Subject: A folding mapping quadcopter for our dealers

We make survey equipment and sell it through about twenty specialist dealers. Their customers, land surveyors and inspection crews, keep asking for an aircraft from us. We would like you to design one: a folding electric quadcopter for mapping that also lifts a heavier sensor now and then. We expect to sell 100 a year.

Dealers list these aircraft by the distance between opposite rotors, and ours belongs in the 900 mm class. Take-off mass must not exceed 10 kg, battery included, and the payload is 4.45 kg. With a light camera it should stay up for an hour.

A crew is one or two people with an estate car. Folded, with its propellers on, the aircraft must stand in a case 700 mm square and 450 mm high inside. It must fold and unfold by hand, and a battery change in the field should take under two minutes.

Our gimbals hang from four M3 screws on a 45 mm square and need 200 mm of height above the ground. They take 12 V at up to 1.5 A. Pictures must not be blurred by the rotors.

It works outdoors, in dust and showers. A landing at 1 m/s at full mass, on hard ground, must not damage it. Dealers do the repairs, so they must be able to exchange an arm or a circuit board with hand tools. They also ship the batteries, which therefore need their UN 38.3 transport test.

We can pay about 4,000 euros for each aircraft ex works, without the battery, and at most 15,000 euros for tooling. How and where it is made is up to you.

**Design reasoning**

**1. What 10 kg asks of four rotors**

Hovering at 10 kg takes 10 × 9.81 / 4 = 24.5 N from each rotor. The payload leaves 5.55 kg for the rest, which I budget as 2.85 kg of aircraft and 2.7 kg of battery. Three cases size the structure: twice full thrust on an arm, for gusts; a 1 m/s landing; and the payload striking its stops in that landing.

**2. The largest propeller that still folds**

At 900 mm wheelbase, neighbouring rotors stand 636 mm apart. I choose 22-inch propellers, 558 mm, which leave 78 mm between discs.
- Smaller loses on endurance. Induced power goes with 1/diameter, so the 780 W estimated with a 20 Ah battery become about 950 W with 18-inch propellers. An hour of that is more than its 888 Wh.
- Larger loses on folding. Folded, the blades lie square to their arms, 290 mm from the centre. A half length of 279 mm clears its neighbour by about 14 mm; a 24-inch blade, at 305 mm, would cross it. The 11 mm adapter under each propeller provides this clearance.

A 130 rpm/V outrunner drives each propeller directly. Hover at 10 kg needs about 3,700 rpm. At 5,150 rpm the thrust is 24.5 × (5,150/3,700)² = 47 N. Peak torque is 1.2 N m, so hovering takes 1.2 × (3,700/5,150)² = 0.62 N m, against 0.7 N m lasting.

**3. Arms that fold down beside the legs**

The gimbal needs tall legs anyway, so the space beside them is free. Folded pods end about 25 mm above the ground. Arms that swing sideways would put the thrust's moment across the hinge pin, where any play tilts the rotor. Arms that unplug would expose connectors to rain.

The 4 mm coiled pin lies 7 mm below the tube's axis, so thrust closes the joint. Twice full thrust gives 2 × 47 N × 0.2305 m ≈ 22 N m. The butting land starts 12 mm above the pin, so the pin carries about 22/0.012 = 1.8 kN of its 9.6 kN. An M30 × 1.5 collar pulls the halves together by a cone. It leaves its thread after seven turns and slides clear.

**4. A frame with a hole for the battery**

The battery sits at the centre and lifts out upward, so changing it hardly shifts the balance. Two 1.5 mm plates, 30 mm apart, hold the arm roots. One 3 mm plate would weigh the same and be some 300 times less stiff in bending. At a root, 94 N × 0.33 m = 31 N m becomes 31/0.0315 = 1.0 kN in each plate.

The battery's window opens the upper plate, so six 1 mm webs close a box on each side of it. I estimate that the frame twists at 35 Hz and the arms bend from 65 Hz up, with hover between them at 47 to 62 Hz. That is only 3 Hz below the arms, and full throttle, at 86 Hz, runs through their resonance. This is to be tested; if hover excites the arms, their tubes need thicker walls.

Carbon plates would be lighter. The price decides for laser-cut 7075, and the mass budget pays for it. Carbon stays in bought pieces: the propellers, and the tubes of arms, legs and skids.

**5. A soft mount with hard stops**

The payload plate rests on four silicone rings of 15 N/mm. 4.45 kg sinks 43.7/60 = 0.7 mm and rides at 18 Hz. A camera under 1.5 kg would ride above 31 Hz, too near the rotors, so a second set of rings, of 5 N/mm, comes in the box: it carries 1.5 kg at 18 Hz and 0.5 kg at 32 Hz. Turned hangers are bolted through the rings, so a torn ring drops nothing, and their shoulders stop the plate. The flight controller has four softer dampers of its own.

**6. Legs that give before they break**

Two 16 mm legs, splayed 22°, carry skids 360 mm apart. Retracting legs would clear the camera's view, but add drives to a full mass budget. Foam sleeves touch first. After 3.5 mm the aluminium tee meets the ground, so the thin skid tube is not bent further.

**7. Shells without injection moulds**

Injection moulds for two shells and a lid would exceed the tooling limit, and carbon lay-up costs hours on every aircraft. I form them from ASA, 1.2 mm thick. This asks for 3° of draft and a seam on the arm plane. A 1.5 mm foam gasket, squeezed to 1 mm, closes the seam.

The lid turns on a tight pin. Its 0.12 kg at 153 mm needs 0.18 N m, and the pin's friction gives about 0.5 N m. A quarter-turn latch, worked with a coin, shuts it.

**8. Power and wires out of the rain**

The battery is bought complete: twelve cells, 44.4 V, 15 Ah. On a full pack, full throttle draws 73 A, under the 85 A terminals, the board's 100 A shunts and the 100 A fuse. Each motor takes 18 A from a 40 A controller in its pod. Without a limit, a blocked rotor could draw 40 A through the arm's 30 A plugs and raise the total to 3 × 18 + 40 = 94 A, which overheats the terminals but spares the fuse. So each controller is set to pass 25 A at most, and to cut off a blocked rotor. The total then stays at 3 × 18 + 25 = 79 A, still too much for shunts of 76 A, the next smaller choice. The model below has the 15 Ah battery only: the two others named in the check, and a higher lid for the larger one, are still to be worked out before its release.

The wires to each speed controller run inside the arm's tubes. They cross the fold in a braided sleeve, and a loose coil in the arm tube pays out the 19 mm that folding takes. The satellite receiver and compass stand on a mast, away from the battery leads and about 26 mm outside the propeller discs.

**Making, at 100 a year**
- Plates, webs, strips, gaskets and flat covers: laser-cut sheet, no tooling.
- Shells and lid: formed, trimmed and painted.
- Pods, root sockets, braces, leg sockets and hinge: milled 6061.
- Fold barrels and knuckles: turned and milled 7075, anodised.
- Collars, adapters, hangers and tees: turned.
- Mast foot, puck, lid guide and cable liners: printed ASA.
- Bought: motors, speed controllers, propellers, tubes, battery, avionics, dampers, latch and connectors.

**Assembly**
1. Fit studs, arm roots with their looms, posts, inner webs and end webs to the lower plate, then the upper plate with the outer webs.
2. Bond in the battery tray; hang the boards and radios below.
3. Build each arm outward over its loom: knuckle, tube, collar, pod. Plug in the speed controller under the pod.
4. Screw on the lower shell, then the upper shell and mast.
5. Insert the leg sockets from outside; clamp in the legs.
6. Connect the remaining plugs through the belly, then fit its cover and the payload mount.
7. Fit propellers, then battery, then lid.

The boards in the body are changed through the belly opening.

**Check against the brief**
- 900 mm class: met.
- 4.45 kg within 10 kg: **missed**. My estimate is body 1.24, lid 0.12, arms 1.28, rotors 0.48, landing gear 0.30, avionics 0.21 and battery 2.7, about 6.3 kg before wiring. That leaves 3.7 kg at most. Carbon plates and shells can't save that much, so heavy sensors need a second battery, of 8 Ah: at 2.7 × 8/15 = 1.4 kg it brings take-off to 9.5 kg before wiring. It must deliver 73 A, a high rate for so light a pack, and only 0.5 kg is left for a heavier one and the wiring: to be weighed. It shortens these flights to about a quarter of an hour.
- One hour with a light camera: **missed** if any reserve is kept. Hovering draws 1,110 W at 10 kg, so 1,110 × 0.7^1.5 = 650 W at about 7 kg with wiring and camera, of 666 Wh. It needs a 20 Ah battery of 3.6 kg, under a higher lid: at 7.9 kg an hour takes 1,110 × 0.79^1.5 = 780 of 888 Wh; to be tested. On the same floor this battery is about 57 × 20/15 = 76 mm high, so the lid must rise by 19 mm, and its hinge, latch and stays must be worked out for that.
- Case: met, about 600 mm square and 397 mm high, with the blades square to their arms and the aircraft standing diagonally.
- Folding by hand: met. An unlocked arm is held by about 1 N m of friction against 0.85 N m of weight; this thin margin is to be tested.
- Battery change: to be timed.
- Gimbal: screw pattern met; height met, 239 mm under the lowest part of the mount; 12 V met, with a 2 A regulator.
- Sharp pictures: to be tested, with both sets of rings. Cameras under 0.5 kg need softer ones still.
- Dust and showers: to be tested.
- 1 m/s landing: to be tested. I estimate 310 of 503 MPa in the frame plates, and 225 MPa at the payload plate's centre hole. 6061 bears only 240 MPa, so this plate is of 7075 too, with nuts of hardened stainless steel, which clinch in it.
- Dealer repair: met with hand tools. Exchanging a whole arm is slow, because the legs and both shells must come off.
- UN 38.3: a condition of the order for all three batteries.
- Price and tooling: not costed. Laser-cut aluminium, formed shells and bought tubes serve them, but suppliers' quotes must be added up against the 4,000 and 15,000 euros before release.

design.py (build123d, millimetres) builds the pieces and their assembly, and ends with product, the parts list, where each made piece names the folder of its shop programs. Its other words: bodies: what moves as one, the first standing still; joins: how the copies of a body hold; joints: a tree, each at 0 in the pose drawn; after: joints that move first; holds_by: the pair that keeps a setting, or hand, or load; stops: copies that meet at the end of a range; couples: gears, screws, belts and cables; cables: drawn only; order: each copy with the way it comes from, and how far; show: about six seconds of the product at work; yearly: how many are made in a year; spec: the ratings, loads, sizes and flows of such a product; drives: what moves each axis; tools: tool points with their payload; balances: it walks, flies, swims or balances. Part 1 of 4:

FILE: design.py
"""Folding quadcopter for mapping. The nose points to -y, the aircraft's left is +x."""

import functools
import math

from build123d import *


# Layout. An arm's own x is the distance from the centre, its z the height over the arm plane.
ROTOR_R = 450
ARM_Z = 305
ARMS = {"front right": 225, "front left": 315, "rear left": 45, "rear right": 135}
BLADE_ANGLES = (-40.5, 55.5, -42, 49)
M3_CLEAR, M4_CLEAR, M25_CLEAR = 3.4, 4.5, 2.9
DOWEL_D, DOWEL_HOLE = 3, 3.05  # dowels are bonded in their holes
SHEET = 1.5
WALL = 1.2
DRAFT = 3

# Frame: two plates sandwich the arm roots
PLATE_GAP, TOP_POST, BELLY_POST = 30, 15, 25
FLOOR_Z = ARM_Z - PLATE_GAP / 2
UNDER_Z = FLOOR_Z - SHEET
UPPER_Z = ARM_Z + PLATE_GAP / 2
UPPER_TOP_Z = UPPER_Z + SHEET
DECK_Z = UPPER_TOP_Z + TOP_POST + WALL
BELLY_Z = UNDER_Z - BELLY_POST - WALL
COLUMNS = [(sx * x, sy * y) for x, y in ((75, 52), (28, 115)) for sx in (1, -1) for sy in (1, -1)]
PLATE_X, PLATE_Y, PLATE_END_X, PAD_HALF = 84, 122, 36, 21
CABLE_HOLE_R, CABLE_HOLE_D, MAIN_HOLE_D = 95, 18, 12
SWITCH_LEAD_AT = (-68, -26)  # under the hatch, in grommets of the main leads' size: their bore of 8 passes the plug, which needs 7
GROMMETS = {CABLE_HOLE_D: (14, 23, 2), MAIN_HOLE_D: (8, 16, 2)}  # by hole: bore, flange, flange's thickness
FLOOR_WINDOW_X, FLOOR_WINDOW_W, FLOOR_WINDOWS = 21, 34, ((-64, 32), (-26, 32), (16, 26), (56, 30))  # y and length
STUD_D = 3  # flush clinch studs: no head stands under the battery
# Six shear webs, tabbed into both plates and bonded with toughened epoxy, close a box on each side of the battery
# With tubes of 100 GPa the airframe twists at 35 Hz, and its arms bend at 65 Hz and up: the rotors hover between, at 47 to 62 Hz.
# A landing at 1 m/s and 10 kg stresses the plates to 310 MPa, and one at 1.5 m/s to 470, of 503.
WEB_T, WEB_HOLE_D, TAB_L, TAB_PLAY, TAB_SINK, BRACE_NOTCH = 1, 16, 10, 0.25, 0.1, (6.4, 13.2)
WEBS = {  # distance from the centre, half length, and places along it of holes, lower tabs and upper tabs
    "inner": (55, 106, (-88, -66, -22, 0, 22, 66, 88), (-92, -26, 12, 30, 92), (-92, -54, 12, 54, 92)),
    "outer": (81.5, 67, (-50, -28, 44), (-58, -26, 12, 38, 58), (-58, 12, 38, 58)),
    "end": (106.5, 72, (-40, -14, 14, 40), (-62, -27, 27, 62), (-62, -40, 40, 62))}

# Shells. Half outlines run from the nose to the tail.
HULL = [(0, -169), (89.5, -110), (89.5, 116), (46, 144)]
HULL_CORNER_R, DECK_EDGE_R, BELLY_EDGE_R, BLEND_R = 7, 3, 7, 10
NECK_R, NECK_D = 177, 33.2
NECK = NECK_D / 2
STRIP_H, STRIP_W, STRIP_GAP, STRIP_R = 6, 2, 0.05, 170  # the strips that lap the seam inside, from neck to neck
SEAM_T, SEAM_GAP, NECK_SEAL = 1.5, 1, (24, 33)  # soft EPDM foam: between the shells' rims, free and squeezed, and a ring in each neck
# distance along the arm, reach toward the nose or tail, reach toward the flank, depth, height
SHOULDER = [(66, 16, 36, 33, 26), (92, 27, 42, 36, 28), (118, 33, 37, 34, 28), (138, 29, 30, 28, 25.5), (150, 22, 25, 23.5, 22), (163, 17.5, 20, 19, 18.5), (NECK_R, NECK, NECK, NECK, NECK), (NECK_R + 3, NECK, NECK, NECK, NECK)]
HATCH_X, HATCH_Y, HATCH_NOTCH_X, HATCH_FRONT_Y, HATCH_REAR_Y, HATCH_SIDE_X, HATCH_SIDE_Y = 56, 105, 13, -133, 131.5, 80, (-45.5, 28)
ANTENNA_R, ANTENNA_SEAT_D, ANTENNA_SEAT_Z, ANTENNA_D, ANTENNA_H, STUD_HOLE = 157, 23, -25, 22, 27, 6.5
SWITCH_Y, SWITCH_Z, SWITCH_L, SWITCH_W, SWITCH_DEPTH = 8, 328, 29, 11, 7
SEAL_T, SEAL_GAP = 0.6, 0.5  # flat rubber under what is screwed to the shells' walls, free and squeezed
PANEL_BUSH, PANEL_HOLE, PANEL_NUT = 8, 8.4, (10, 2.5)  # of the switch, the latch and the belly's sockets
SOCKET_POINTS, LEG_HOLE_X, LEG_HOLE_DEPTH = [(11, -108), (-11, -108)], (57.5, 91), 9.5  # payload and service sockets
BAY_X, BAY_Y, BELLY_COVER, BELLY_EAR_D = 41, (-96, 106), [(52, 100), (33, 122)], 18  # the opening under the boards, and its cover's corners and ears
DRAIN_D, DRAIN_INSET = 3, 7  # in the corners of that opening

# Lid
LID_RIM = [(0, -143), (86.5, -108.5), (86.5, 113), (46, 138)]
LID_TOP = [(0, -132), (79, -102), (79, 107), (45, 124)]
GASKET_T, GASKET_W, GASKET_LIP, GASKET_SQUEEZE = 4, 7, 1, 1.5  # soft EPDM foam
LID_Z, LID_BEVEL_Z, LID_TOP_Z = DECK_Z + GASKET_T - GASKET_SQUEEZE, 353, 366
SCOOP_Y, LAND_Y, LAND_X, LAND_Z = 54, 119, 28, 347.5
LAND_BEVEL_Y = 136  # the hot sheet cannot take a square edge behind the latch
SPINE = ((-60, 3, -0.05), (75, 13, 3))  # y, half width, height
LATCH_Y, LATCH_L, LATCH_Z, CAM_T, KEEPER_SIZE = 127, 7, LAND_Z + SEAL_GAP, 3, (60, 7)
LATCH_GRIP = LATCH_Z - DECK_Z + WALL + SHEET
GUIDE_T, GUIDE_PLAY, GUIDE_Y, GUIDE_TIP_X, GUIDE_TAPER = 1.6, 0.5, (-11, -6.5, 5.5), 5, 11  # y from the latch: the fin's two faces, the plate's end
DOUBLER, DOUBLER_T = [(0, -128.5), (72, -101), (72, -95)], 2
STAY_X, STAY_LID_Y, STAY_DECK_Y, STAY_D, MOUNT_SIZE, MOUNT_EYE = 68, 0, 72, 1.5, (19, 10, 4.5), 2.5
PIVOT_Y, PIVOT_Z, LID_OPEN = -153, 330.5, 95
DECK_SCREW_X, DECK_SCREW_Y, LID_SCREW_X, LID_SCREW_Y = 12.5, -151, 7.5, -122
GOOSE_W, GOOSE_IN, GOOSE_OUT, GOOSE_ARM, GOOSE_EYE, GOOSE_FOOT = 11, 22, 26, 5, 3.4, (22, 8, 5)
GOOSE_FOOT_AT = (LID_SCREW_Y - PIVOT_Y, LID_TOP_Z - WALL - DOUBLER_T - PIVOT_Z)
BRACKET_TOP, BRACKET_FRONT, BRACKET_SLOT = DECK_Z - WALL - PIVOT_Z, -4, GOOSE_W + 0.2
BRACKET_HALF, BRACKET_WING, BRACKET_BRIDGE, BRACKET_REAR, LID_PIN = 10, 4, 2, 13, (3, 20)
BRACKET_SOLE, BRACKET_RAIL, BRACKET_END, RAIL_SCREW_Y = UPPER_TOP_Z - PIVOT_Z, 6, 47, -115  # two rails stand on the upper plate

# Arms
TUBE_D, GLUE_GAP = 25, 0.2
STUB_BORE, TUBE_BORE, BARREL_BORE = 21, 22, 23  # the walls keep the arms' resonance above the rotors' speed
ROOT_R, ROOT_L, ROOT_W, ROOT_EAR, ROOT_SCREWS, ROOT_LIP, ROOT_WIRE_D, ROOT_TAP = 120, 26, 28, 4.5, ((8, 15), (-8, -15)), 4, 22, 8
BARREL_R, BARREL_D, BARREL_SEAT_R, THREAD_R, THREAD_PITCH, RELIEF_D, RELIEF_W, BUTT_R = 174, 30, 200, 204, 1.5, 27.8, 2.5, 212
FOLD_R, FOLD_Z, FOLD_PIN, FOLD_SPOT_D, FOLD_RANGE = 219.5, -7, (4, 20), 5, 87
WIRE_BORE, WIRE_Z, WIRE_FLARE, BUTT_WALL, MOUTH_L = 11, 4.5, 0.8, 3.5, 7
ANCHOR_FLANGE, ANCHOR_SQUEEZE = (13.5, 2.5), 0.4
LINER_D, LINER_BORE, LINER_R, LINER_LUG = 10.7, 8.9, 213, (3.6, 11)  # the lug's width and top
TONGUE_W, TONGUE_R, SLOT_W, HEEL_R, STOP_DROP, STOP_RAMP = 8, 5, 8.1, 8, 5.5, 8  # the stop is a land under the tongue, so far below the pin
BUTT_LAND_Z, BUTT_RELIEF = 5, 0.3  # the knuckle butts on a land far above the pin, and is set back below it
KEY_W, KEY_L, KEY_Z, KEY_LEAD, NOTCH_W, NOTCH_L = 4, 3, 11.5, 0.5, 4.08, 3.5  # over the cable way: it sets the shut arm's roll
KNUCKLE_D, CONE_R, TUBE_START_R, KNUCKLE_FLOOR_R, SPIGOT_L, SPIGOT_BORE = 28.2, 226, 228, 241, 26, 19
ROOT_PIN_R, BARREL_PIN_R, KNUCKLE_PIN_R, POD_PIN_X, CLOCK_PIN_L, CLOCK_PIN_SINK = 122, 188, 237.5, -41, 5, 0.1  # a dowel from below clocks each bonded tube end
KNUCKLE_PIN_Z = CLOCK_PIN_L + 1 - TUBE_D / 2  # where the knuckle's blind hole ends
COLLAR_R, COLLAR_L, COLLAR_D, COLLAR_BORE, COLLAR_LIP_D, COLLAR_NOSE = 202, 32, 33.5, 28.4, 25.4, (1.5, 3)
O_RING_R, O_RING_CORD, O_GROOVE_D, O_GROOVE_W = 230.5, 1.5, 27.5, 2
BUNG_T, BUNG_SQUEEZE, BUNG_SLIT, POWER_Z, SIGNAL_Z = 4, 0.4, 0.4, 2, -3
LOOM_SLEEVE_R, LOOM_SLEEVE_D = (196, 268), 7.5  # braid round the wires where they cross the fold
SLACK_R, SLACK_COIL, SLACK_TURNS = (270, 398), 8.5, 2  # the wires lie in a loose coil in the arm tube

# Pods, in their own frame at the rotor's axis
POD_D, POD_TOP, POD_BOTTOM, POD_WALL, POD_DECK, POD_EDGE_R, POD_RIM_CHAMFER = 84, 14, -15, 1.4, 2, 3, 0.5
POD_NECK_X, POD_NECK_D, POD_FLARE_R, POD_SEAT_X, POD_BOSS_X, POD_BOSS_W, POD_WIRE_D = -54, 27.4, 16, -33, -31, 26, 22
POD_CUTTER_R, COVER_T, COVER_SCREW_R, COVER_SCREW_ANGLES, COVER_BOSS_R, COVER_TAP = 5.2, 2, 37.5, (0, 120, 240), 3.3, 5.5
ESC_X, ESC_SIZE, ESC_EAR_Y, ESC_PAD_D, ESC_PAD_H, ESC_EAR_T = -6, (32, 26, 8), 19, 9, 3.5, 1.5
BULLET_PITCH, SUPPLY_PITCH, BULLET_D, PLUS_BULLET_D, BULLET_L, BULLET_CUP = 6, 8, 3.5, 4, 8, (5, 4)
# slots through the motor's base and the pod's deck; the first takes the phase leads. The deck is shut over every plug, so that rain drips past them
VENT_R, VENT_SIZE, DECK_VENT_ANGLES = 24, (12, 7), (60, 300)
PHASE_D, PHASE_LOOPS = 2.6, ((-4.5, 3.5), (0, -0.3), (4.5, -4))  # 16 AWG; each lead's place along the slot, and the height of its loop
LAMP_X, LAMP_SIZE, LAMP_HOLE_Y = 8, (18, 40), 15
BOARD_T, BOARD_SPACER, BOARD_CORNER_R, BOARD_HOLE = 1.6, 4, 3, 3.2

# Motors and propellers
MOTOR_D, MOTOR_H, MOTOR_BOLTS, STATOR_D, STATOR_SLOTS, MAGNETS, SPOKES = 70, 23, 32, 62, 24, 28, 6
MOTOR_BEARINGS = (1.5, 12)
ADAPTER_H, ADAPTER_D, ADAPTER_SEAT_D, PROP_BOLTS, PILOT_D = 11, 24, 30, 18, 6
HUB_D, HUB_H, PROP_PLATE_D, PROP_PLATE_T = 28, 7, 25, 2
# radius, leading edge, trailing edge, blade angle, thickness of a 22 x 6.6 inch blade
BLADE = [(6, 10.5, -10.5, 0, 6), (18, 11.5, -11.5, 1, 6.2), (30, 12.5, -12.5, 9, 6.2), (50, 17, -19, 19, 4.8), (80, 20, -27, 18, 4.2), (125, 21, -23, 12.5, 3.5),
         (190, 19.5, -14, 8.5, 2.6), (240, 17, -7, 6.5, 1.9), (260, 14.5, -5, 6, 1.5), (272, 9.5, -5, 6, 1.2), (279, -0.5, -5.5, 6, 0.8)]

# Landing gear
SKID_X, LEG_Y, SKID_D, SKID_BORE, SKID_L, SLEEVE_D, SLEEVE_L, SKID_END_D, SKID_END_L = 180, 12, 10, 8, 342, 22, 80, 16, 4
SKID_Z = SLEEVE_D / 2
LEG_ANGLE, LEG_D, LEG_BORE, LEG_L, TEE_D, TEE_FLOOR, TEE_TOP, TEE_BOTTOM, TEE_END_R = 22, 16, 14, 274, 20, 8.4, 28, -7, 9
LEG_TOP = (UNDER_Z - SKID_Z) / math.cos(math.radians(LEG_ANGLE))
LEG_TOP_X = SKID_X - LEG_TOP * math.sin(math.radians(LEG_ANGLE))
LEG_SEAT_D = LEG_D + 0.1
SOCKET_L, SOCKET_D, SOCKET_HEAD, SOCKET_HEAD_R, SOCKET_HEAD_Z, LUG_X, LUG_W, LUG_BLEND = 60, 20, (-18, 10.5, 26), 3, -30, -17.7, 10, 7.2
CLAMP_AT, SLIT_W, SLIT_L, SLIT_SAW_D = (-14.2, -54), 1.2, 16, 40
SOCKET_FLOOR, SLIT_SAW_X = TEE_FLOOR + LEG_L - LEG_TOP, 2 - LEG_D / 2 - SLIT_SAW_D / 2
LEG_SCREW_X, LEG_SCREW_Y, LEG_TAP, BRACE_T, BRACE_END, SIDE_SCREW_Z, SIDE_TAP = 8, 10, 9, 6, 3.5, (293, 299), 5.5
LEG_PILOT, LEG_PILOT_PLAY, BRACE_FACE_H, BRACE_TAP = (14, 6, 1.2), 0.3, 11.7, 5.5
TEE_PIN_Z, LEG_PIN_Z, LEG_PIN_L, LEG_NOTCH = 18, SOCKET_FLOOR - 3, 24, 5  # dowels that keep the skid from slewing

# GNSS puck and mast
PUCK_Y, PUCK_Z, PUCK_SIZE, PUCK_CORNER_R, PUCK_EDGE_R, PUCK_SPLIT, PUCK_WALL = 191, 372, (64, 74, 25), 20, 8, 11, 1.4
PUCK_POSTS, GNSS_Z, PUCK_SCREW_GRIP = (38, 48), 15, 1.6
MAST_D, MAST_WALL, MAST_L, MAST_LEAN, MAST_TOP = 18, 1, 69, 30, (0, 186.5, 382.5)
FOOT_Z, FOOT_SIZE, FOOT_SCREW_X, FOOT_LEAD_D, FOOT_LEAD_DROP = 321, (40, 26, 4), 15.5, 12, 3.5
TAIL_BRACE_Y, TAIL_BRACE_TAP, TAIL_BRACE_WINDOW, MAST_TAP = 116.5, 6, (126.5, 20, 12), 8

# Battery and avionics
BATTERY_SIZE, PAD_T, STRAP_Y, STRAP_W, STRAP_T, STRAP_SLOT = (106, 204, 57), 2, 61, 20, 1.2, (3, 22)
TRAY_T, TRAY_R, TRAY_H, TRAY_CORNER, TRAY_TIP_R, TRAY_PLAY, WINDOW_PLAY = 0.8, 1.5, 34, 4, 3, 0.5, 1.5  # the battery's play in its tray, and in the upper plate's window
TRAY_X, TRAY_Y = [size / 2 + TRAY_PLAY - TRAY_R for size in BATTERY_SIZE[:2]]  # where the floor's bends begin
BATTERY_Z = FLOOR_Z + TRAY_T + PAD_T
INLET_AT, INLET_BODY, INLET_SCREWS, INLET_PITCH, INLET_DOUBLER = (68, -26), (15, 31), 41, 17, (24, 44, 3)
PLUG_H, GRIP_H, GRIP_WALL = 12, 27, 2.5
POWER_D, SIGNAL_D, DATA_D, MAIN_D, THIN_D, CORE_D = 3.2, 2.4, 3, 6.5, 1.8, 1.2  # 14 AWG, three or four cores, six cores, 8 AWG, coaxial or twin lead, 26 AWG
PDB_Y, PDB_SIZE, PDB_HOLES = -45, (76, 94), (66, 84)
PDB_TOP_Z = UNDER_Z - BOARD_SPACER
PDB_FACE_Z = PDB_TOP_Z - BOARD_T
RISER_XY, REAR_SOCKET_X, TERMINAL_X, PLUG_GRIP = CABLE_HOLE_R / math.sqrt(2), 15.5, 31.5, 0.04
XT60_BODY, XT60_PITCH, XT60_REACH, XT60_NOSE, XT60_PLUG_END, XT60_HOLE = (15.6, 8.1), 7.2, 15.4, 7.4, 8.4, 2.7  # as the XT60PW socket and its plug have them
TERMINAL_SIZE, TERMINAL_PINS, TERMINAL_HOLE, TERMINAL_BORE = (10, 6), 4.43, 1.85, 4.3  # as the eight-pin M4 terminal has them
LUG_T, LUG_REACH, LUG_BARREL, LOCK_WASHER_T = 1.1, 16, (6.7, 8), 0.9  # DIN 46234 and DIN 127
BARRIER_X, BARRIER_H, BARRIER_ROOM, BARRIER_WALL = 12, 13.5, 11, 1.6
GH_PITCH, GH_H, GH_IN, GH_OUT = 1.25, 4.2, 4, 2  # JST GH plugs: height, and length in and out of the socket
FC_Y, FC_SIZE, FC_DAMPERS, FC_DAMPER = 56, (35, 50, 10), 42, (9, 10, 0.5, 5.5, 4)  # a damper's ball, height, wall, hexagon and thread
FC_PLATE_Z = UNDER_Z - FC_DAMPER[1] - SHEET
FC_PORT_X, FC_PORT_Y, BAY_Z, SIGNAL_R = SOCKET_POINTS[0][0], 15, 270, CABLE_HOLE_R + 5
RADIO_AT, RADIO_SIZE = (24, 101), (42, 20, 10)

# Payload mount: the plate rests on four silicone rings, which stand on hangers under the inner webs
PAYLOAD_POSTS, PAYLOAD_POST_TAP, PAYLOAD_T, PAYLOAD_WAIST, PAYLOAD_LEAD_D, PAYLOAD_BOLTS, CLINCH_HOLE = (2 * WEBS["inner"][0], 88), 9, 3, (36, 50), 24, 45, 4.2
PAYLOAD_DAMPER, DAMPER_SQUEEZE, DAMPER_TRAVEL = (14, 20, 14), 0.3, 8  # bore, outside and free height
BUSH_BORE, BUSH_NECK, BUSH_FLANGE = 8.3, 12, (16, 3)
HANGER_FLANGE, HANGER_STOP_D, HANGER_STEM_D, HANGER_SPIGOT_D, HANGER_HOLE, HANGER_RECESS = (22, 2), 13.8, 8, 5.5, 6, (6.5, 5.5)
BELLY_COVER_Z = BELLY_Z - WALL
PAYLOAD_Z = BELLY_COVER_Z - BUSH_FLANGE[1] - PAYLOAD_T
HANGER_Z = PAYLOAD_Z - PAYLOAD_DAMPER[2] + DAMPER_SQUEEZE - HANGER_FLANGE[1]

ON_FLOOR = (Align.CENTER, Align.CENTER, Align.MIN)
HANGING = (Align.CENTER, Align.CENTER, Align.MAX)
LEAN = math.tan(math.radians(DRAFT))
FLIP = Rot(180, 0, 0)


def grid(width, length, centre=(0, 0)):
    return [(centre[0] + sx * width / 2, centre[1] + sy * length / 2) for sx in (1, -1) for sy in (1, -1)]


def circle_of(diameter, angles):
    return [(diameter / 2 * math.cos(math.radians(a)), diameter / 2 * math.sin(math.radians(a))) for a in angles]


def on_arm(angle, r, across=0):
    """The plan position of a point r along an arm."""
    v = Vector(r, across).rotate(Axis.Z, angle)
    return v.X, v.Y


def flank(z, side=1):
    """A place on the outside of the hull's flank at height z: its z points out, its x along the hull."""
    normal = Vector(side, 0, math.copysign(LEAN, z - ARM_Z))
    return Plane((side * (HULL[1][0] - abs(z - ARM_Z) * LEAN), 0, z), x_dir=(0, 1, 0), z_dir=normal).location


ARM_PLACES = [Pos(0, 0, ARM_Z) * Rot(0, 0, angle) for angle in ARMS.values()]
POD_PLACES = [arm * Pos(ROTOR_R, 0, 0) for arm in ARM_PLACES]
MOTOR_PLACES = [pod * Pos(0, 0, POD_TOP) for pod in POD_PLACES]
ROTOR_PLACES = [motor * Rot(0, 0, blade - angle) for motor, blade, angle in zip(MOTOR_PLACES, BLADE_ANGLES, ARMS.values())]
SIDE_PLACES = [Pos(0, LEG_Y, 0) * Rot(0, 0, turn) for turn in (0, 180)]
LEG_PLACES = [side * Pos(SKID_X, 0, SKID_Z) * Rot(0, -LEG_ANGLE, 0) for side in SIDE_PLACES]
SKID_HALVES = [side * Pos(SKID_X, 0, SKID_Z) * Rot(turn, 0, 0) for side in SIDE_PLACES for turn in (90, -90)]
ROOT_HOLES = [on_arm(angle, ROOT_R + x, y) for angle in ARMS.values() for x, y in ROOT_SCREWS]
LEG_HOLES = [p for side in (1, -1) for p in grid(2 * LEG_SCREW_X, 2 * LEG_SCREW_Y, (side * LEG_TOP_X, LEG_Y))]
BRACE_HOLES = [(side * LEG_TOP_X, LEG_Y + y) for side in (1, -1) for y in (LEG_SCREW_Y, -LEG_SCREW_Y)]
SIDE_SCREW_PLACES = [Pos(0, LEG_Y + y, 0) * flank(z, side) for side in (1, -1) for y in (LEG_SCREW_Y, -LEG_SCREW_Y) for z in SIDE_SCREW_Z]
BRACE_SCREW_PLACES = [Pos(-LEG_TOP_X, 0, -FLOOR_Z) * flank(z) for z in SIDE_SCREW_Z]
PDB_POINTS, FC_POINTS, PAYLOAD_POINTS = grid(*PDB_HOLES, (0, PDB_Y)), grid(FC_DAMPERS, FC_DAMPERS, (0, FC_Y)), grid(*PAYLOAD_POSTS)
STUD_POINTS, CAMERA_POINTS = PDB_POINTS + FC_POINTS + PAYLOAD_POINTS, grid(PAYLOAD_BOLTS, PAYLOAD_BOLTS)
# the middle of each web's foot, x along it
WEB_PLACES = {name: [Rot(0, 0, 0 if name == "end" else 90) * Pos(0, side * web[0], 0) for side in (-1, 1)] for name, web in WEBS.items()}
# the tray's walls: the middle of each one's bend with x pointing out, and its length. The straps rise between them
TRAY_WALLS = [(Rot(0, 0, turn) * Pos(TRAY_X, (a + b) / 2, 0), b - a) for turn in (0, 180) for a, b in (
    (TRAY_CORNER - TRAY_Y, -STRAP_Y - STRAP_SLOT[1] / 2), (STRAP_SLOT[1] / 2 - STRAP_Y, STRAP_Y - STRAP_SLOT[1] / 2), (STRAP_Y + STRAP_SLOT[1] / 2, TRAY_Y - TRAY_CORNER))]
TRAY_WALLS += [(Rot(0, 0, turn) * Pos(TRAY_Y, 0, 0), 2 * (TRAY_X - TRAY_CORNER)) for turn in (90, 270)]
MOTOR_HOLES, PROP_HOLES = circle_of(MOTOR_BOLTS, (45, 135, 225, 315)), circle_of(PROP_BOLTS, (45, 135, 225, 315))
COVER_HOLES = circle_of(2 * COVER_SCREW_R, COVER_SCREW_ANGLES)
ESC_HOLES, LAMP_HOLES = [(ESC_X, y) for y in (ESC_EAR_Y, -ESC_EAR_Y)], [(LAMP_X, y) for y in (LAMP_HOLE_Y, -LAMP_HOLE_Y)]
INLET_HOLES = [(INLET_AT[0], INLET_AT[1] + s * INLET_SCREWS / 2) for s in (1, -1)]
DECK_HOLES, LID_HOLES = [(s * DECK_SCREW_X, DECK_SCREW_Y) for s in (1, -1)], [(s * LID_SCREW_X, LID_SCREW_Y) for s in (1, -1)]
RAIL_HOLES = [(x, RAIL_SCREW_Y) for x, _ in DECK_HOLES]
ANTENNA_POINTS = [on_arm(ARMS[name], ANTENNA_R) for name in ("rear left", "rear right")]
SWITCH_PLACE = Pos(0, SWITCH_Y, 0) * flank(SWITCH_Z, -1)
FOOT_PLACE = Plane((0, HULL[-1][1] - (FOOT_Z - ARM_Z) * LEAN, FOOT_Z), x_dir=(-1, 0, 0), z_dir=(0, 1, LEAN)).location
ON_SEAL = Pos(0, 0, SEAL_GAP)
FOOT_HOLES = [(FOOT_SCREW_X, 0), (-FOOT_SCREW_X, 0)]
TAIL_HOLES = [(x, TAIL_BRACE_Y) for x, _ in FOOT_HOLES]
TAIL_SCREW_PLACE = Pos(0, 0, -FLOOR_Z) * FOOT_PLACE
MAST_PLACE = Pos(MAST_TOP) * Rot(-MAST_LEAN, 0, 0) * Pos(0, 0, -MAST_L)
PUCK_PLACE = Pos(0, PUCK_Y, PUCK_Z)
PDB_PLACE = Pos(0, PDB_Y, PDB_TOP_Z) * Rot(0, 180, 0)
# mouths of the board's four arm sockets, x pointing out, in the order of ARMS
XT60_PLACES = [Pos(x, y, PDB_FACE_Z) * Rot(0, 0, turn) * FLIP for x, y, turn in (
    (-PDB_SIZE[0] / 2, -RISER_XY, 180), (PDB_SIZE[0] / 2, -RISER_XY, 0), (REAR_SOCKET_X, PDB_Y + PDB_SIZE[1] / 2, 90), (-REAR_SOCKET_X, PDB_Y + PDB_SIZE[1] / 2, 90))]
# mouths of the sockets in the units' cases, x pointing out, from the middle of the case's top
FC_PLACE, RADIO_PLACES = Pos(0, FC_Y, FC_PLATE_Z), [Pos(s * RADIO_AT[0], RADIO_AT[1], UNDER_Z) for s in (1, -1)]
FC_PORTS = {name: (Pos(x, y, BAY_Z - FC_PLATE_Z) * Rot(0, 0, turn), poles) for name, x, y, turn, poles in (
    *[(arm, sx * FC_SIZE[0] / 2, sy * FC_PORT_Y, 90 - 90 * sx, 4) for arm, sx, sy in zip(ARMS, (-1, 1, 1, -1), (-1, -1, 1, 1))], ("switch", -FC_SIZE[0] / 2, 0, 180, 4),
    ("service", -FC_PORT_X, -FC_SIZE[1] / 2, 270, 4), ("data radio", FC_PORT_X, FC_SIZE[1] / 2, 90, 4), ("receiver", -FC_PORT_X, FC_SIZE[1] / 2, 90, 4),
    ("power", 0, -FC_SIZE[1] / 2, 270, 6), ("payload", FC_PORT_X, -FC_SIZE[1] / 2, 270, 6), ("GNSS", 0, FC_SIZE[1] / 2, 90, 6))}
RADIO_PORTS = [Pos(s * (FC_PORT_X - RADIO_AT[0]), 0, -RADIO_SIZE[2]) * Rot(0, 0, 90) * Rot(0, 90, 0) for s in (1, -1)]
# plus, throttle and minus face the arm, the three phases face outward
ESC_PORTS = [Pos(side * ESC_SIZE[0] / 2, y, -ESC_SIZE[2] / 2) * Rot(0, 0, 90 - 90 * side) for side, pitch in ((-1, SUPPLY_PITCH), (1, BULLET_PITCH)) for y in (-pitch, 0, pitch)]
# each stay's mounts: under the lid, and on its glue line on the deck
STAY_PLACES = [(Pos(x, STAY_LID_Y, LID_TOP_Z - WALL) * FLIP, Pos(x, STAY_DECK_Y, DECK_Z + GLUE_GAP / 2)) for x in (STAY_X, -STAY_X)]
INLET_POLES = [INLET_AT[1] + s * INLET_PITCH / 2 for s in (1, -1)]
MAIN_HOLES = [(INLET_AT[0] - 0.7, y) for y in INLET_POLES]  # the leads begin their bend in the grommets
TERMINAL_PLACES = [Pos(TERMINAL_X, y, PDB_FACE_Z) * FLIP for y in INLET_POLES]


# ---------------------------------------------------------------- shells and lid

def between(rows, x):
    """The row at x on smooth curves that pass through the given rows and never overshoot them."""
    rates = [[(v - u) / (b[0] - a[0]) for u, v in zip(a, b)] for a, b in zip(rows, rows[1:])]
    slopes = [rates[0], *([2 * p * q / (p + q) if p * q > 0 else 0 for p, q in zip(a, b)] for a, b in zip(rates, rates[1:])), rates[-1]]
    k = min(sum(row[0] <= x for row in rows[1:]), len(rows) - 2)
    h = rows[k + 1][0] - rows[k][0]
    t = (x - rows[k][0]) / h
    return [(1 + 2 * t) * (1 - t) ** 2 * a + t * (1 - t) ** 2 * h * p + t * t * (3 - 2 * t) * b + t * t * (t - 1) * h * q
            for a, b, p, q in zip(rows[k], rows[k + 1], slopes[k], slopes[k + 1])]


def plan(half, inset, z, radius):
    """The symmetric outline of which half is the left side, drawn in by inset, with round corners."""
    corners = [Vector(*p) for p in half] + [Vector(-x, y) for x, y in half[::-1] if x]
    points = []
    for a, b, c in zip(corners[-1:] + corners, corners, corners[1:] + corners[:1]):
        n1, n2 = [Vector(-e.Y, e.X).normalized() for e in (b - a, c - b)]
        points.append(b + (n1 + n2) * (inset / (1 + n1.dot(n2))))
    with BuildSketch(Plane.XY.offset(z)) as outline:
        Polygon(*points, align=None)
        fillet(outline.vertices(), radius)
    return outline.sketch


def shoulder(side, wall):
    """The flare from the hull's corner to the neck. Its widest line lies beyond the seam, which gives it draft."""
    first, last, sink, sections = SHOULDER[0][0], SHOULDER[-1][0], 1.5, []
    for k in range(11):
        r = first + (last - wall - first) * k / 10
        here, before = between(SHOULDER, r), between(SHOULDER, r - 1)
        end, flank_side, depth, height = [v - wall * math.hypot(1, v - u) for u, v in zip(before[1:], here[1:])]
        rise = (height if side > 0 else depth) + sink
        points = [Vector(r, (flank_side - end) / 2 + (flank_side + end) / 2 * math.sin(t), -side * (sink + rise * math.cos(t))) for t in (n * math.pi / 8 for n in range(16))]
        sections.append(Wire([Edge.make_spline(points, periodic=True, parameters=list(range(17)))]))
    return Solid.make_loft(sections)


def antenna_seat(wall):
    with BuildPart() as seat:
        Cone(ANTENNA_SEAT_D / 2 - wall, ANTENNA_SEAT_D / 2 - wall + 1.5, 20, align=ON_FLOOR)
        fillet(seat.edges().group_by(Axis.Z)[0], 2.5 - wall)
    return seat.part


@functools.cache
def hull(side, wall):
    """The body above (1) or below (-1) the arm plane, solid, and smaller all over by wall."""
    high = (DECK_Z - ARM_Z if side > 0 else ARM_Z - BELLY_Z) - wall
    front = shoulder(side, wall).rotate(Axis.Z, ARMS["front left"])
    rear, seat = front.mirror(Plane.XZ), antenna_seat(wall)
    outlines = [plan(HULL, wall + h * LEAN, h * side, HULL_CORNER_R - wall) for h in (-8, high)]
    with BuildPart() as body:
        loft(outlines, ruled=True)
        fillet(body.edges().group_by(Axis.Z)[-1 if side > 0 else 0], (DECK_EDGE_R if side > 0 else BELLY_EDGE_R) - wall)
        add([front, rear, front.mirror(Plane.YZ), rear.mirror(Plane.YZ)])
        split(bisect_by=Plane.XY, keep=Keep.TOP if side > 0 else Keep.BOTTOM)
        flares = [e for f in body.faces().filter_by(GeomType.BSPLINE) if f.area > 1200 and abs(f.center().X) > 60 and abs(f.center().Y) > 50 for e in f.edges()]
        fillet([e for e in flares if flares.count(e) == 1 and abs(e.center().Z) > 0.5 and abs(e.center().X) + abs(e.center().Y) < (NECK_R - 5) * math.sqrt(2)], BLEND_R + wall)
        if side < 0:
            with Locations(*[(x, y, ANTENNA_SEAT_Z + wall) for x, y in ANTENNA_POINTS]):
                add(seat)
    return body.part


def skin(outer, inner, rim_z):
    """The thin wall between two bodies that stand on the same plane."""
    rims = [next(f for f in b.faces().filter_by(Plane.XY) if abs(f.center().Z - rim_z) < 1e-3) for b in (outer, inner)]
    walls = [f for b, rim in zip((outer, inner), rims) for f in b.faces() if not f.is_same(rim)]
    return Solid(Shell([*walls, Face(rims[0].outer_wire(), [rims[1].outer_wire()])])).fix()


def half_shell(side):
    """One half of the hull with its four necks cut open."""
    wall = skin(hull(side, 0), hull(side, WALL), 0)
    with BuildPart() as shell:
        with Locations((0, 0, ARM_Z)):
            add(wall)
            with PolarLocations(NECK_R + 5, 4, 45):
                Box(10, 50, 50, mode=Mode.SUBTRACT)
    return shell.part


def hatch_outline():
    with BuildSketch() as hatch:
        Rectangle(2 * HATCH_X, 2 * HATCH_Y)
        with Locations((0, (HATCH_FRONT_Y + HATCH_REAR_Y) / 2)):
            Rectangle(2 * HATCH_NOTCH_X, HATCH_REAR_Y - HATCH_FRONT_Y)  # for the gooseneck, the lid's guide and the latch
        with Locations((0, sum(HATCH_SIDE_Y) / 2)):
            Rectangle(2 * HATCH_SIDE_X, HATCH_SIDE_Y[1] - HATCH_SIDE_Y[0])  # for the battery plug, fingers and the leg screws
        fillet(hatch.vertices(), 4)
        with Locations(INLET_HOLES[1]):
            Circle(3.5)  # for a driver on the battery socket's front screw
    return hatch.sketch


def make_upper_shell():
    """Only screws hold it: it lifts off for the root screws, and an arm's root then slides out between the plates."""
    # the gasketed seam on the arm plane lets each half leave its forming tool
    blank, hatch = half_shell(1), hatch_outline()
    with BuildPart() as shell:
        add(blank)
        split(bisect_by=Plane.XY.offset(ARM_Z + SEAM_GAP), keep=Keep.TOP)
        with BuildSketch(Plane.XY.offset(DECK_Z + 1)):
            add(hatch)
            with Locations(*COLUMNS, *DECK_HOLES):
                Circle(M3_CLEAR / 2)
        extrude(amount=-WALL - 1.1, mode=Mode.SUBTRACT)
        with BuildSketch(Plane(SWITCH_PLACE)):
            Circle(PANEL_HOLE / 2)
        with BuildSketch(Plane(FOOT_PLACE)):
            with Locations(*FOOT_HOLES):
                Circle(M3_CLEAR / 2)
            with Locations((0, -FOOT_LEAD_DROP)):
                Circle(FOOT_LEAD_D / 2)
        extrude(amount=WALL + 1, both=True, mode=Mode.SUBTRACT)
    return shell.part


def seam_band(angle, outer, inner, high):
    """What lies between two outlines of the hull, from neck to neck on the side that faces angle."""
    with BuildPart() as band:
        with BuildSketch():
            add(outer)
            add(inner, mode=Mode.SUBTRACT)
            Rectangle(STRIP_R, STRIP_R, rotation=angle - 45, align=Align.MIN, mode=Mode.INTERSECT)
        extrude(amount=high)
    return band.part


def hull_outline(wall, z):
    return section(hull(1, wall), Plane.XY.offset(z)).moved(Pos(0, 0, -z))


def make_seam_strip(angle):
    """Bonded inside the lower shell's rim. It stands above it, and locates the upper shell."""
    inside = hull_outline(WALL, STRIP_H / 2)
    return seam_band(angle, *[offset(inside, -STRIP_GAP - inset, kind=Kind.INTERSECTION) for inset in (0, STRIP_W)], STRIP_H)


def make_seam_gasket(angle):
    """Sticks on the lower shell's rim, against the strip. The posts set its squeeze."""
    return seam_band(angle, hull_outline(0, SEAM_GAP), hull_outline(WALL, STRIP_H / 2), SEAM_T)


def make_flank_strip():
    return make_seam_strip(0)


def make_tail_strip():
    return make_seam_strip(90)


def make_nose_strip():
    return make_seam_strip(270)


def make_flank_gasket():
    return make_seam_gasket(0)


def make_tail_gasket():
    return make_seam_gasket(90)


def make_nose_gasket():
    return make_seam_gasket(270)


def make_neck_seal():
    """Stretched over a stub tube, between the strips' ends and the barrel. The shells close on it."""
    return ring(*NECK_SEAL, BARREL_R - STRIP_R)


def socket_outline():
    """The leg socket's barrel with its clamp rib."""
    with BuildSketch() as outline:
        Circle(SOCKET_D / 2)
        with Locations((LUG_X / 2, 0)):
            Rectangle(-LUG_X, LUG_W)
        fillet(outline.vertices().filter_by_position(Axis.X, -SOCKET_D / 2, 0), LUG_BLEND)
        fillet(outline.vertices().group_by(Axis.X)[0], 1.5)
    return outline.sketch


def leg_hole_outline():
    """Seen from above, for the left leg: the socket goes in from outside, and its head fills the hole."""
    with BuildSketch() as outline:
        with Locations((sum(LEG_HOLE_X) / 2, LEG_Y)):
            RectangleRounded(LEG_HOLE_X[1] - LEG_HOLE_X[0], SOCKET_HEAD[2] + 1.2, 3.2)
    return outline.sketch


def bay_outline():
    with BuildSketch() as bay:
        with Locations((0, sum(BAY_Y) / 2)):
            RectangleRounded(2 * BAY_X, BAY_Y[1] - BAY_Y[0], 10)
    return bay.sketch


def belly_cover_outline():
    sheet = plan([(x, -y) for x, y in BELLY_COVER[::-1]] + BELLY_COVER, 0, 0, 9)
    with BuildSketch() as outline:
        add(sheet)
        with Locations(*PAYLOAD_POINTS):
            Circle(BELLY_EAR_D / 2)
        fillet(outline.vertices().filter_by(lambda v: abs(abs(v.X) - BELLY_COVER[0][0]) < 0.01 and abs(v.Y) < PAYLOAD_POSTS[1] / 2 + BELLY_EAR_D), 4)
    return outline.sketch


def make_belly_cover():
    """Four belly screws and the shoulders of the payload hangers hold it. The boards, radios and plugs are changed through its opening."""
    outline = belly_cover_outline()
    with BuildPart() as cover:
        with BuildSketch():
            add(outline)
            with Locations(*COLUMNS[4:]):
                Circle(M3_CLEAR / 2, mode=Mode.SUBTRACT)
            with Locations(*PAYLOAD_POINTS):
                Circle(HANGER_HOLE / 2, mode=Mode.SUBTRACT)
            with Locations(*SOCKET_POINTS):
                Circle(6.5, mode=Mode.SUBTRACT)
            with Locations(*grid(2 * (BAY_X - DRAIN_INSET), BAY_Y[1] - BAY_Y[0] - 2 * DRAIN_INSET, (0, sum(BAY_Y) / 2))):
                Circle(DRAIN_D / 2, mode=Mode.SUBTRACT)
        extrude(amount=WALL)
    return cover.part


def make_lower_shell():
    blank, leg_hole, bay = half_shell(-1), leg_hole_outline(), bay_outline()
    with BuildPart() as shell:
        add(blank)
        with Locations(*[(x, y, BELLY_Z) for x, y in COLUMNS]):
            Cylinder(M3_CLEAR / 2, 2 * WALL + 0.2, mode=Mode.SUBTRACT)
        with Locations(*[(x, y, BELLY_Z) for x, y in PAYLOAD_POINTS]):
            Cylinder(HANGER_HOLE / 2, 2 * WALL + 0.2, mode=Mode.SUBTRACT)
        with Locations(*[(x, y, BELLY_Z) for x, y in SOCKET_POINTS]):
            Cylinder(PANEL_HOLE / 2, 2 * WALL + 0.2, mode=Mode.SUBTRACT)
        with Locations(*[(x, y, ARM_Z + ANTENNA_SEAT_Z) for x, y in ANTENNA_POINTS]):
            Cylinder(STUD_HOLE / 2, 2 * WALL + 0.2, mode=Mode.SUBTRACT)
        with Locations(*SIDE_SCREW_PLACES):
            Cylinder(M25_CLEAR / 2, 2 * WALL + 1, mode=Mode.SUBTRACT)
        with BuildSketch(Plane.XY.offset(BELLY_Z)):
            add(leg_hole)
            mirror(about=Plane.YZ)
            add(bay)
        extrude(amount=LEG_HOLE_DEPTH, mode=Mode.SUBTRACT)
    return shell.part


@functools.cache
def lid_body(wall):
    """The lid as a solid, smaller all over by wall: skirt, bevel, spine and scoop."""
    rows = [(LID_RIM, wall, LID_Z), (LID_RIM, wall + (LID_BEVEL_Z - LID_Z) * LEAN, LID_BEVEL_Z - wall / 4), (LID_TOP, wall * 0.6, LID_TOP_Z - wall)]
    outlines = [plan(*row, 4 - wall) for row in rows]
    top, fall = LID_TOP_Z - wall, (LID_TOP_Z - LAND_Z) / (LAND_Y - SCOOP_Y)
    land, edge = LAND_Z - wall, LAND_BEVEL_Y - 0.4 * wall
    with BuildPart() as scoop:
        with BuildSketch(Plane.YZ):
            Polygon((SCOOP_Y - 20, top + 20 * fall), (LAND_Y, land), (edge, land), (edge + 4, land - 4), (edge + 4, top + 25), (SCOOP_Y - 20, top + 25), align=None)
        extrude(amount=90, both=True)
        apex = Vector(0, SCOOP_Y, LID_TOP_Z)
        for s in (1, -1):
            normal = (Vector(s * LID_TOP[-1][0], LID_TOP[-1][1], LID_TOP_Z) - apex).cross(Vector(s * LAND_X, LAND_Y, LAND_Z) - apex).normalized() * s
            split(bisect_by=Plane(apex - normal * wall, z_dir=normal))
    with BuildPart() as body:
        loft(outlines, ruled=True)
        loft([Face(Wire.make_polygon([(-w, y, top - 0.2), (w, y, top - 0.2), (0, y, top + h)])) for y, w, h in SPINE], ruled=True)
        add(scoop.part, mode=Mode.SUBTRACT)
    return body.part


def make_lid():
    wall = skin(lid_body(0), lid_body(WALL), LID_Z)
    with BuildPart() as lid:
        add(wall)
        with Locations(*[(x, y, LID_TOP_Z) for x, y in LID_HOLES]):
            Cylinder(M3_CLEAR / 2, 2 * WALL + 1, mode=Mode.SUBTRACT)
        with Locations((0, LATCH_Y, LAND_Z)):
            Cylinder(PANEL_HOLE / 2, 2 * WALL + 1, mode=Mode.SUBTRACT)
    return lid.part


def make_lid_gasket():
    outer, inner = plan(LID_RIM, -GASKET_LIP, 0, 5), plan(LID_RIM, GASKET_W - GASKET_LIP, 0, 3)
    with BuildPart() as gasket:
        extrude(outer, GASKET_T)
        extrude(inner, GASKET_T, mode=Mode.SUBTRACT)
    return gasket.part


def make_lid_doubler():
    """Bonded under the lid with elastic adhesive, hole on hole. It spreads the gooseneck's moment to the lid's bevel."""
    outline = plan(DOUBLER, 0, 0, 2)
    with BuildPart() as doubler:
        with BuildSketch():
            add(outline)
            with Locations(*LID_HOLES):
                Circle(M3_CLEAR / 2, mode=Mode.SUBTRACT)
        extrude(amount=DOUBLER_T)
    return doubler.part


def make_latch_keeper():
    """Under the tail deck: the latch's cam runs on it."""
    with BuildPart() as keeper:
        with BuildSketch():
            RectangleRounded(*KEEPER_SIZE, 2)
        extrude(amount=SHEET)
    return keeper.part


def make_lid_guide():
    """Under the lid, held by the latch's nut. Its tapered fin enters the hatch's rear notch ahead of the cam, and centres the lid."""
    half, (front, back, end), straight = HATCH_NOTCH_X - GUIDE_PLAY, GUIDE_Y, LAND_Z - DECK_Z + 1
    with BuildPart() as guide:
        with BuildSketch():
            with Locations((0, (front + end) / 2)):
                Rectangle(2 * half, end - front)
            Circle(PANEL_HOLE / 2, mode=Mode.SUBTRACT)
        extrude(amount=-GUIDE_T)
        with BuildSketch(Plane.XZ.offset(-back)) as fin:
            side = [(half, 0), (half, -straight), (GUIDE_TIP_X, -straight - GUIDE_TAPER)]
            Polygon(*[(-x, z) for x, z in side], *side[::-1], align=None)
            fillet(fin.vertices().filter_by_position(Axis.Y, -100, -1), 3)
        extrude(amount=back - front)
    return guide.part


def make_stay_mount():
    foot, boss, high = MOUNT_SIZE
    with BuildPart() as mount:
        Box(foot, foot, 1.5, align=ON_FLOOR)
        fillet(mount.edges().filter_by(Axis.Z), 2)
        Box(boss, boss, high, align=ON_FLOOR)
        with Locations((0, 0, MOUNT_EYE)):
            Box(4, boss, 2, mode=Mode.SUBTRACT)
    return mount.part


def bracket_plan(*screws):
    """The hinge bracket from above, with a pair of ears at each y in screws."""
    with BuildSketch() as outline:
        with Locations((0, (BRACKET_END + BRACKET_FRONT) / 2)):
            Rectangle(2 * BRACKET_HALF, BRACKET_END - BRACKET_FRONT)
        with Locations(*[(0, y - PIVOT_Y) for y in screws]):
            SlotCenterToCenter(2 * DECK_SCREW_X, 7)
        fillet(outline.vertices().filter_by(lambda v: abs(v.X) < BRACKET_HALF + 0.1 and BRACKET_FRONT + 0.1 < v.Y < BRACKET_END - 0.1), 2.2)
    return outline.sketch


def make_hinge_bracket():
    """About the lid's pin. Its rails lead the hinge's moment into the upper plate, and the nose deck only lies on it.
    The open lid rests on the bridge over the slot; a push beyond it goes into the stays."""
    top, sole, wings = BRACKET_TOP, bracket_plan(RAIL_SCREW_Y), bracket_plan(DECK_SCREW_Y)
    with BuildPart() as bracket:
        with BuildSketch(Plane.XY.offset(BRACKET_SOLE)):
            add(sole)
        extrude(amount=top - BRACKET_SOLE)
        with BuildSketch(Plane.XY.offset(top)):
            add(wings)
        extrude(amount=-BRACKET_WING)
        with Locations((0, BRACKET_REAR, BRACKET_SOLE + BRACKET_RAIL)):
            Box(40, BRACKET_END, 20, align=(Align.CENTER, Align.MIN, Align.MIN), mode=Mode.SUBTRACT)
        with Locations((0, 0, top - BRACKET_BRIDGE)):
            Box(BRACKET_SLOT, 2 * BRACKET_END, 20, align=HANGING, mode=Mode.SUBTRACT)
        with Locations(*[(x, y - PIVOT_Y) for x, y in DECK_HOLES + RAIL_HOLES]):
            Cylinder(1.5, 20, mode=Mode.SUBTRACT)  # M3
        Cylinder(LID_PIN[0] / 2, LID_PIN[1], rotation=(0, 90, 0), mode=Mode.SUBTRACT)  # H12: the coiled pin turns in the cheeks with friction
    return bracket.part


def make_gooseneck():
    """Swings the lid about a pin under the deck, round the hatch's edge."""
    bridge = Vector(BRACKET_REAR, BRACKET_TOP - BRACKET_BRIDGE)
    arm = math.degrees(math.atan2(bridge.Y, bridge.X) - math.asin(GOOSE_ARM / 2 / bridge.length)) - LID_OPEN
    foot_y, foot_z = GOOSE_FOOT_AT
    with BuildPart() as neck:
        with BuildSketch(Plane.YZ) as side:
            Circle(GOOSE_OUT)
            Circle(GOOSE_IN, mode=Mode.SUBTRACT)
            Polygon((0, 0), *circle_of(4 * GOOSE_OUT, (arm, -45, 0)), align=None, mode=Mode.INTERSECT)
            with Locations(Rot(0, 0, arm) * Pos(GOOSE_OUT / 2, 0)):
                Rectangle(GOOSE_OUT, GOOSE_ARM)
            Circle(GOOSE_OUT, mode=Mode.INTERSECT)
            Polygon((GOOSE_IN, 0), (GOOSE_OUT, 0), *[(foot_y + s * GOOSE_FOOT[1] / 2, foot_z - GOOSE_FOOT[2]) for s in (1, -1)], align=None)
            Circle(GOOSE_EYE)
            fillet([side.vertices().sort_by_distance((GOOSE_ARM / 2, -GOOSE_IN, 0))[0], *side.vertices().sort_by_distance((0, 0, 0))[:2]], 3.2)
            Circle(LID_PIN[0] / 2, mode=Mode.SUBTRACT)  # H12 for the coiled pin
        extrude(amount=GOOSE_W / 2, both=True)
        with Locations((0, foot_y, foot_z)):
            Box(*GOOSE_FOOT, align=HANGING)
            with Locations((LID_SCREW_X, 0), (-LID_SCREW_X, 0)):
                Cylinder(1.5, GOOSE_FOOT[2], align=HANGING, mode=Mode.SUBTRACT)  # M3
    return neck.part

def make_latch_housing():
    with BuildPart() as housing:
        Cylinder(5.5, 1, align=ON_FLOOR)
        Cylinder(PANEL_BUSH / 2, LATCH_L, align=HANGING)  # M8 x 0.75
        Cylinder(2.05, 20, mode=Mode.SUBTRACT)
    return housing.part


def make_latch_stud():
    with BuildPart() as stud:
        with Locations((0, 0, 1)):
            Cylinder(3.5, 2, align=ON_FLOOR)
            Cylinder(2, LATCH_GRIP + 1, align=HANGING)
        with Locations((0, 0, 3)):
            Box(1.2, 8, 2, mode=Mode.SUBTRACT)  # coin slot
        with Locations((0, 0, -LATCH_L - 0.1)):
            Cylinder(3, 1, align=HANGING)
        with Locations((0, 0, -LATCH_GRIP)):
            Box(2.8, 2.8, CAM_T, align=HANGING)
    return stud.part


def make_latch_cam():
    with BuildPart() as cam:
        with BuildSketch():
            with Locations((0, 3.5)):
                SlotCenterToCenter(7, 7, rotation=90)
        extrude(amount=-CAM_T)
        with BuildSketch(Plane.XZ.offset(-2.5)):
            Polygon((-1.5, 0), (3.5, -2), (3.5, 0), align=None)  # the ramp that draws the lid onto its gasket
        extrude(amount=-10, mode=Mode.SUBTRACT)
        Box(2.8, 2.8, CAM_T, align=HANGING, mode=Mode.SUBTRACT)
    return cam.part


# ---------------------------------------------------------------- frame

def plate_outline():
    """What both frame plates share: the outline with its four root pads, and the holes that run through both."""
    tip = ROOT_R + ROOT_L / 2 + 1
    corner = [(PLATE_X, PLATE_X - PAD_HALF * math.sqrt(2)), on_arm(45, tip, -PAD_HALF), on_arm(45, tip, PAD_HALF), (PLATE_END_X, PLATE_Y)]
    half = [(x, -y) for x, y in corner[::-1]] + corner
    with BuildSketch() as outline:
        Polygon(*half, *[(-x, y) for x, y in half[::-1]], align=None)
        fillet(outline.vertices(), 6)
        with Locations(*ROOT_HOLES):
            Circle(M4_CLEAR / 2, mode=Mode.SUBTRACT)
        with Locations(*COLUMNS, *LEG_HOLES, *TAIL_HOLES):
            Circle(M3_CLEAR / 2, mode=Mode.SUBTRACT)
        with PolarLocations(CABLE_HOLE_R, 4, 45):
            Circle(CABLE_HOLE_D / 2, mode=Mode.SUBTRACT)
        with PolarLocations(ROOT_R, 4, 45):
            Circle(8, mode=Mode.SUBTRACT)
        with Locations(SWITCH_LEAD_AT):
            Circle(MAIN_HOLE_D / 2, mode=Mode.SUBTRACT)
    return outline.sketch


def tab_places(upper):
    """Where the webs' tabs enter the upper or the lower plate."""
    return [place * Pos(x, 0) for name, web in WEBS.items() for place in WEB_PLACES[name] for x in web[4 if upper else 3]]


def inlet_opening():
    with BuildSketch() as opening:
        RectangleRounded(INLET_BODY[0] + 0.6, INLET_BODY[1] + 0.6, 2)
    return opening.sketch


def make_lower_plate():
    outline = plate_outline()
    with BuildPart() as plate:
        with BuildSketch():
            add(outline)
            with Locations(*STUD_POINTS):
                Circle(STUD_D / 2, mode=Mode.SUBTRACT)
            with Locations(*tab_places(False)):
                Rectangle(TAB_L + TAB_PLAY, WEB_T + TAB_PLAY, mode=Mode.SUBTRACT)
            with Locations(*grid(BATTERY_SIZE[0], 2 * STRAP_Y)):
                RectangleRounded(*STRAP_SLOT, 1, mode=Mode.SUBTRACT)
            with Locations(*MAIN_HOLES):
                Circle(MAIN_HOLE_D / 2, mode=Mode.SUBTRACT)
            with Locations((LEG_TOP_X, LEG_Y), (-LEG_TOP_X, LEG_Y)):
                SlotOverall(LEG_PILOT[0] + LEG_PILOT_PLAY, LEG_PILOT[1] + LEG_PILOT_PLAY, mode=Mode.SUBTRACT)
            for y, length in FLOOR_WINDOWS:
                with GridLocations(2 * FLOOR_WINDOW_X, 0, 2, 1), Locations((0, y)):
                    RectangleRounded(FLOOR_WINDOW_W, length, 6, mode=Mode.SUBTRACT)
        extrude(amount=SHEET)
    return plate.part


def make_upper_plate():
    outline, opening = plate_outline(), inlet_opening()
    with BuildPart() as plate:
        with BuildSketch():
            add(outline)
            RectangleRounded(*[size + 2 * WINDOW_PLAY for size in BATTERY_SIZE[:2]], 4, mode=Mode.SUBTRACT)  # for the battery's tray
            with Locations(*tab_places(True)):
                Rectangle(TAB_L + TAB_PLAY, WEB_T + TAB_PLAY, mode=Mode.SUBTRACT)
            with Locations(INLET_AT):
                add(opening, mode=Mode.SUBTRACT)
            with Locations(*INLET_HOLES, *BRACE_HOLES, *RAIL_HOLES):
                Circle(M3_CLEAR / 2, mode=Mode.SUBTRACT)
        extrude(amount=SHEET)
    return plate.part


def make_web(name, notches=()):
    """A shear web in the flat, with its foot on y = 0. The notches bridge the leg braces."""
    _, half, holes, lower, upper = WEBS[name]
    with BuildPart() as web:
        with BuildSketch():
            Rectangle(2 * half, PLATE_GAP, align=(Align.CENTER, Align.MIN))
            with Locations(*[(x, 0) for x in lower], *[(x, PLATE_GAP) for x in upper]):
                Rectangle(TAB_L, 2 * (SHEET - TAB_SINK))
            with Locations(*[(x, PLATE_GAP / 2) for x in holes]):
                Circle(WEB_HOLE_D / 2, mode=Mode.SUBTRACT)
            for x in notches:
                with Locations((x, 0)):
                    RectangleRounded(BRACE_NOTCH[0], 2 * BRACE_NOTCH[1], 1, mode=Mode.SUBTRACT)
        extrude(amount=WEB_T)
    return web.part


def make_inner_web():
    return make_web("inner")


def make_outer_web():
    return make_web("outer", (LEG_Y - LEG_SCREW_Y, LEG_Y + LEG_SCREW_Y))


def make_end_web():
    return make_web("end")


def make_socket_doubler():
    """Bonded under the upper plate round the battery socket's opening, where the left leg's moment passes. It takes the socket's screws."""
    opening = inlet_opening()
    with BuildPart() as doubler:
        with BuildSketch():
            RectangleRounded(*INLET_DOUBLER[:2], 3)
            SlotCenterToCenter(INLET_SCREWS, 7, rotation=90)
            add(opening, mode=Mode.SUBTRACT)
            with GridLocations(0, INLET_SCREWS, 1, 2):
                Circle(1.5, mode=Mode.SUBTRACT)  # M3
        extrude(amount=INLET_DOUBLER[2])
    return doubler.part


def make_root_socket():
    with BuildPart() as socket:
        with BuildSketch() as outline:
            ear = ROOT_SCREWS[0][1] + ROOT_EAR
            half = [(ROOT_L / 2, ear), (ear - ROOT_W / 2, ear), (0, ROOT_W / 2), (-ROOT_L / 2, ROOT_W / 2)]
            Polygon(*half, *[(-x, -y) for x, y in half], align=None)
            fillet(outline.vertices().filter_by_position(Axis.X, -1, 1), 5.5)
            fillet(outline.vertices().filter_by(lambda v: abs(v.Y) > ear - 0.1), 3)
        extrude(amount=PLATE_GAP / 2, both=True)
        with BuildSketch(Plane.XY) as seat:
            inner, outer = ROOT_LIP - ROOT_L / 2, ROOT_L / 2
            r = (TUBE_D + GLUE_GAP) / 2
            Polygon((-outer, 0), (outer, 0), (outer, r + 0.4), (outer - 0.4, r), (inner, r), (inner, ROOT_WIRE_D / 2), (-outer, ROOT_WIRE_D / 2), align=None)
        revolve(axis=Axis.X, mode=Mode.SUBTRACT)
        for z, align in ((PLATE_GAP / 2, HANGING), (-PLATE_GAP / 2, ON_FLOOR)):
            with Locations(*[(x, y, z) for x, y in ROOT_SCREWS]):
                Cylinder(2, ROOT_TAP, align=align, mode=Mode.SUBTRACT)  # M4
                Cylinder(1.65, ROOT_TAP + 2, align=align, mode=Mode.SUBTRACT)
        with Locations((ROOT_PIN_R - ROOT_R, 0, 0)):
            Cylinder(DOWEL_HOLE / 2, PLATE_GAP, align=HANGING, mode=Mode.SUBTRACT)
    return socket.part


def make_leg_brace():
    """Stands between the plates over a leg socket, on a screw of its own, and carries the lower shell's flank."""
    end, face = LEG_SCREW_X + BRACE_END, lambda z: HULL[1][0] - WALL - (ARM_Z - FLOOR_Z - z) * LEAN - LEG_TOP_X
    with BuildPart() as brace:
        with BuildSketch(Plane.XZ) as side:
            Polygon((-end, 0), (face(0), 0), (face(BRACE_FACE_H), BRACE_FACE_H), (end, BRACE_FACE_H), (end, PLATE_GAP), (-end, PLATE_GAP), align=None)
            fillet(side.vertices().sort_by_distance((end, BRACE_FACE_H, 0))[0], 4)
            with Locations((0, 12)):
                RectangleRounded(9, 17, 3.5, mode=Mode.SUBTRACT)
        extrude(amount=BRACE_T / 2, both=True)
        with GridLocations(2 * LEG_SCREW_X, 0, 2, 1):
            Cylinder(M3_CLEAR / 2, PLATE_GAP, align=ON_FLOOR, mode=Mode.SUBTRACT)
        with Locations((0, 0, PLATE_GAP)):
            Cylinder(1.5, BRACE_TAP, align=HANGING, mode=Mode.SUBTRACT)  # M3
            Cylinder(1.25, BRACE_TAP + 2, align=HANGING, mode=Mode.SUBTRACT)
        with Locations(*BRACE_SCREW_PLACES):
            Cylinder(1.25, WALL + SIDE_TAP, align=HANGING, mode=Mode.SUBTRACT)  # M2.5
            Cylinder(1.025, WALL + SIDE_TAP + 1.5, align=HANGING, mode=Mode.SUBTRACT)
    return brace.part


def make_tail_brace():
    """Stands between the plates at the tail, and takes a screw of the mast's foot through the shell's wall."""
    front, low, high = 2 * TAIL_BRACE_Y - PLATE_Y, PLATE_GAP / 2 + STRIP_H, FOOT_Z - FLOOR_Z + FOOT_SIZE[1] / 2
    face, (window_y, window_z, window_d) = lambda z: HULL[-1][1] - WALL - (FLOOR_Z + z - ARM_Z) * LEAN, TAIL_BRACE_WINDOW
    with BuildPart() as brace:
        with BuildSketch(Plane.YZ) as side:
            Polygon((front, 0), (PLATE_Y, 0), (face(low), low), (face(high), high), (face(high) - 4, high), (PLATE_Y + 2.5, PLATE_GAP), (front, PLATE_GAP), align=None)
            fillet(side.vertices().sort_by_distance((PLATE_Y + 2.5, PLATE_GAP, 0))[0], 4)
            with Locations((window_y, window_z)):
                Circle(window_d / 2, mode=Mode.SUBTRACT)
        extrude(amount=BRACE_T / 2, both=True)
        with Locations(Pos(0, TAIL_BRACE_Y, PLATE_GAP), Pos(0, TAIL_BRACE_Y, 0) * FLIP):
            Cylinder(1.5, TAIL_BRACE_TAP, align=HANGING, mode=Mode.SUBTRACT)  # M3
            Cylinder(1.25, TAIL_BRACE_TAP + 2, align=HANGING, mode=Mode.SUBTRACT)
        with Locations(TAIL_SCREW_PLACE):
            Cylinder(1.5, WALL + MAST_TAP, align=HANGING, mode=Mode.SUBTRACT)  # M3
            Cylinder(1.25, WALL + MAST_TAP + 2, align=HANGING, mode=Mode.SUBTRACT)
    return brace.part
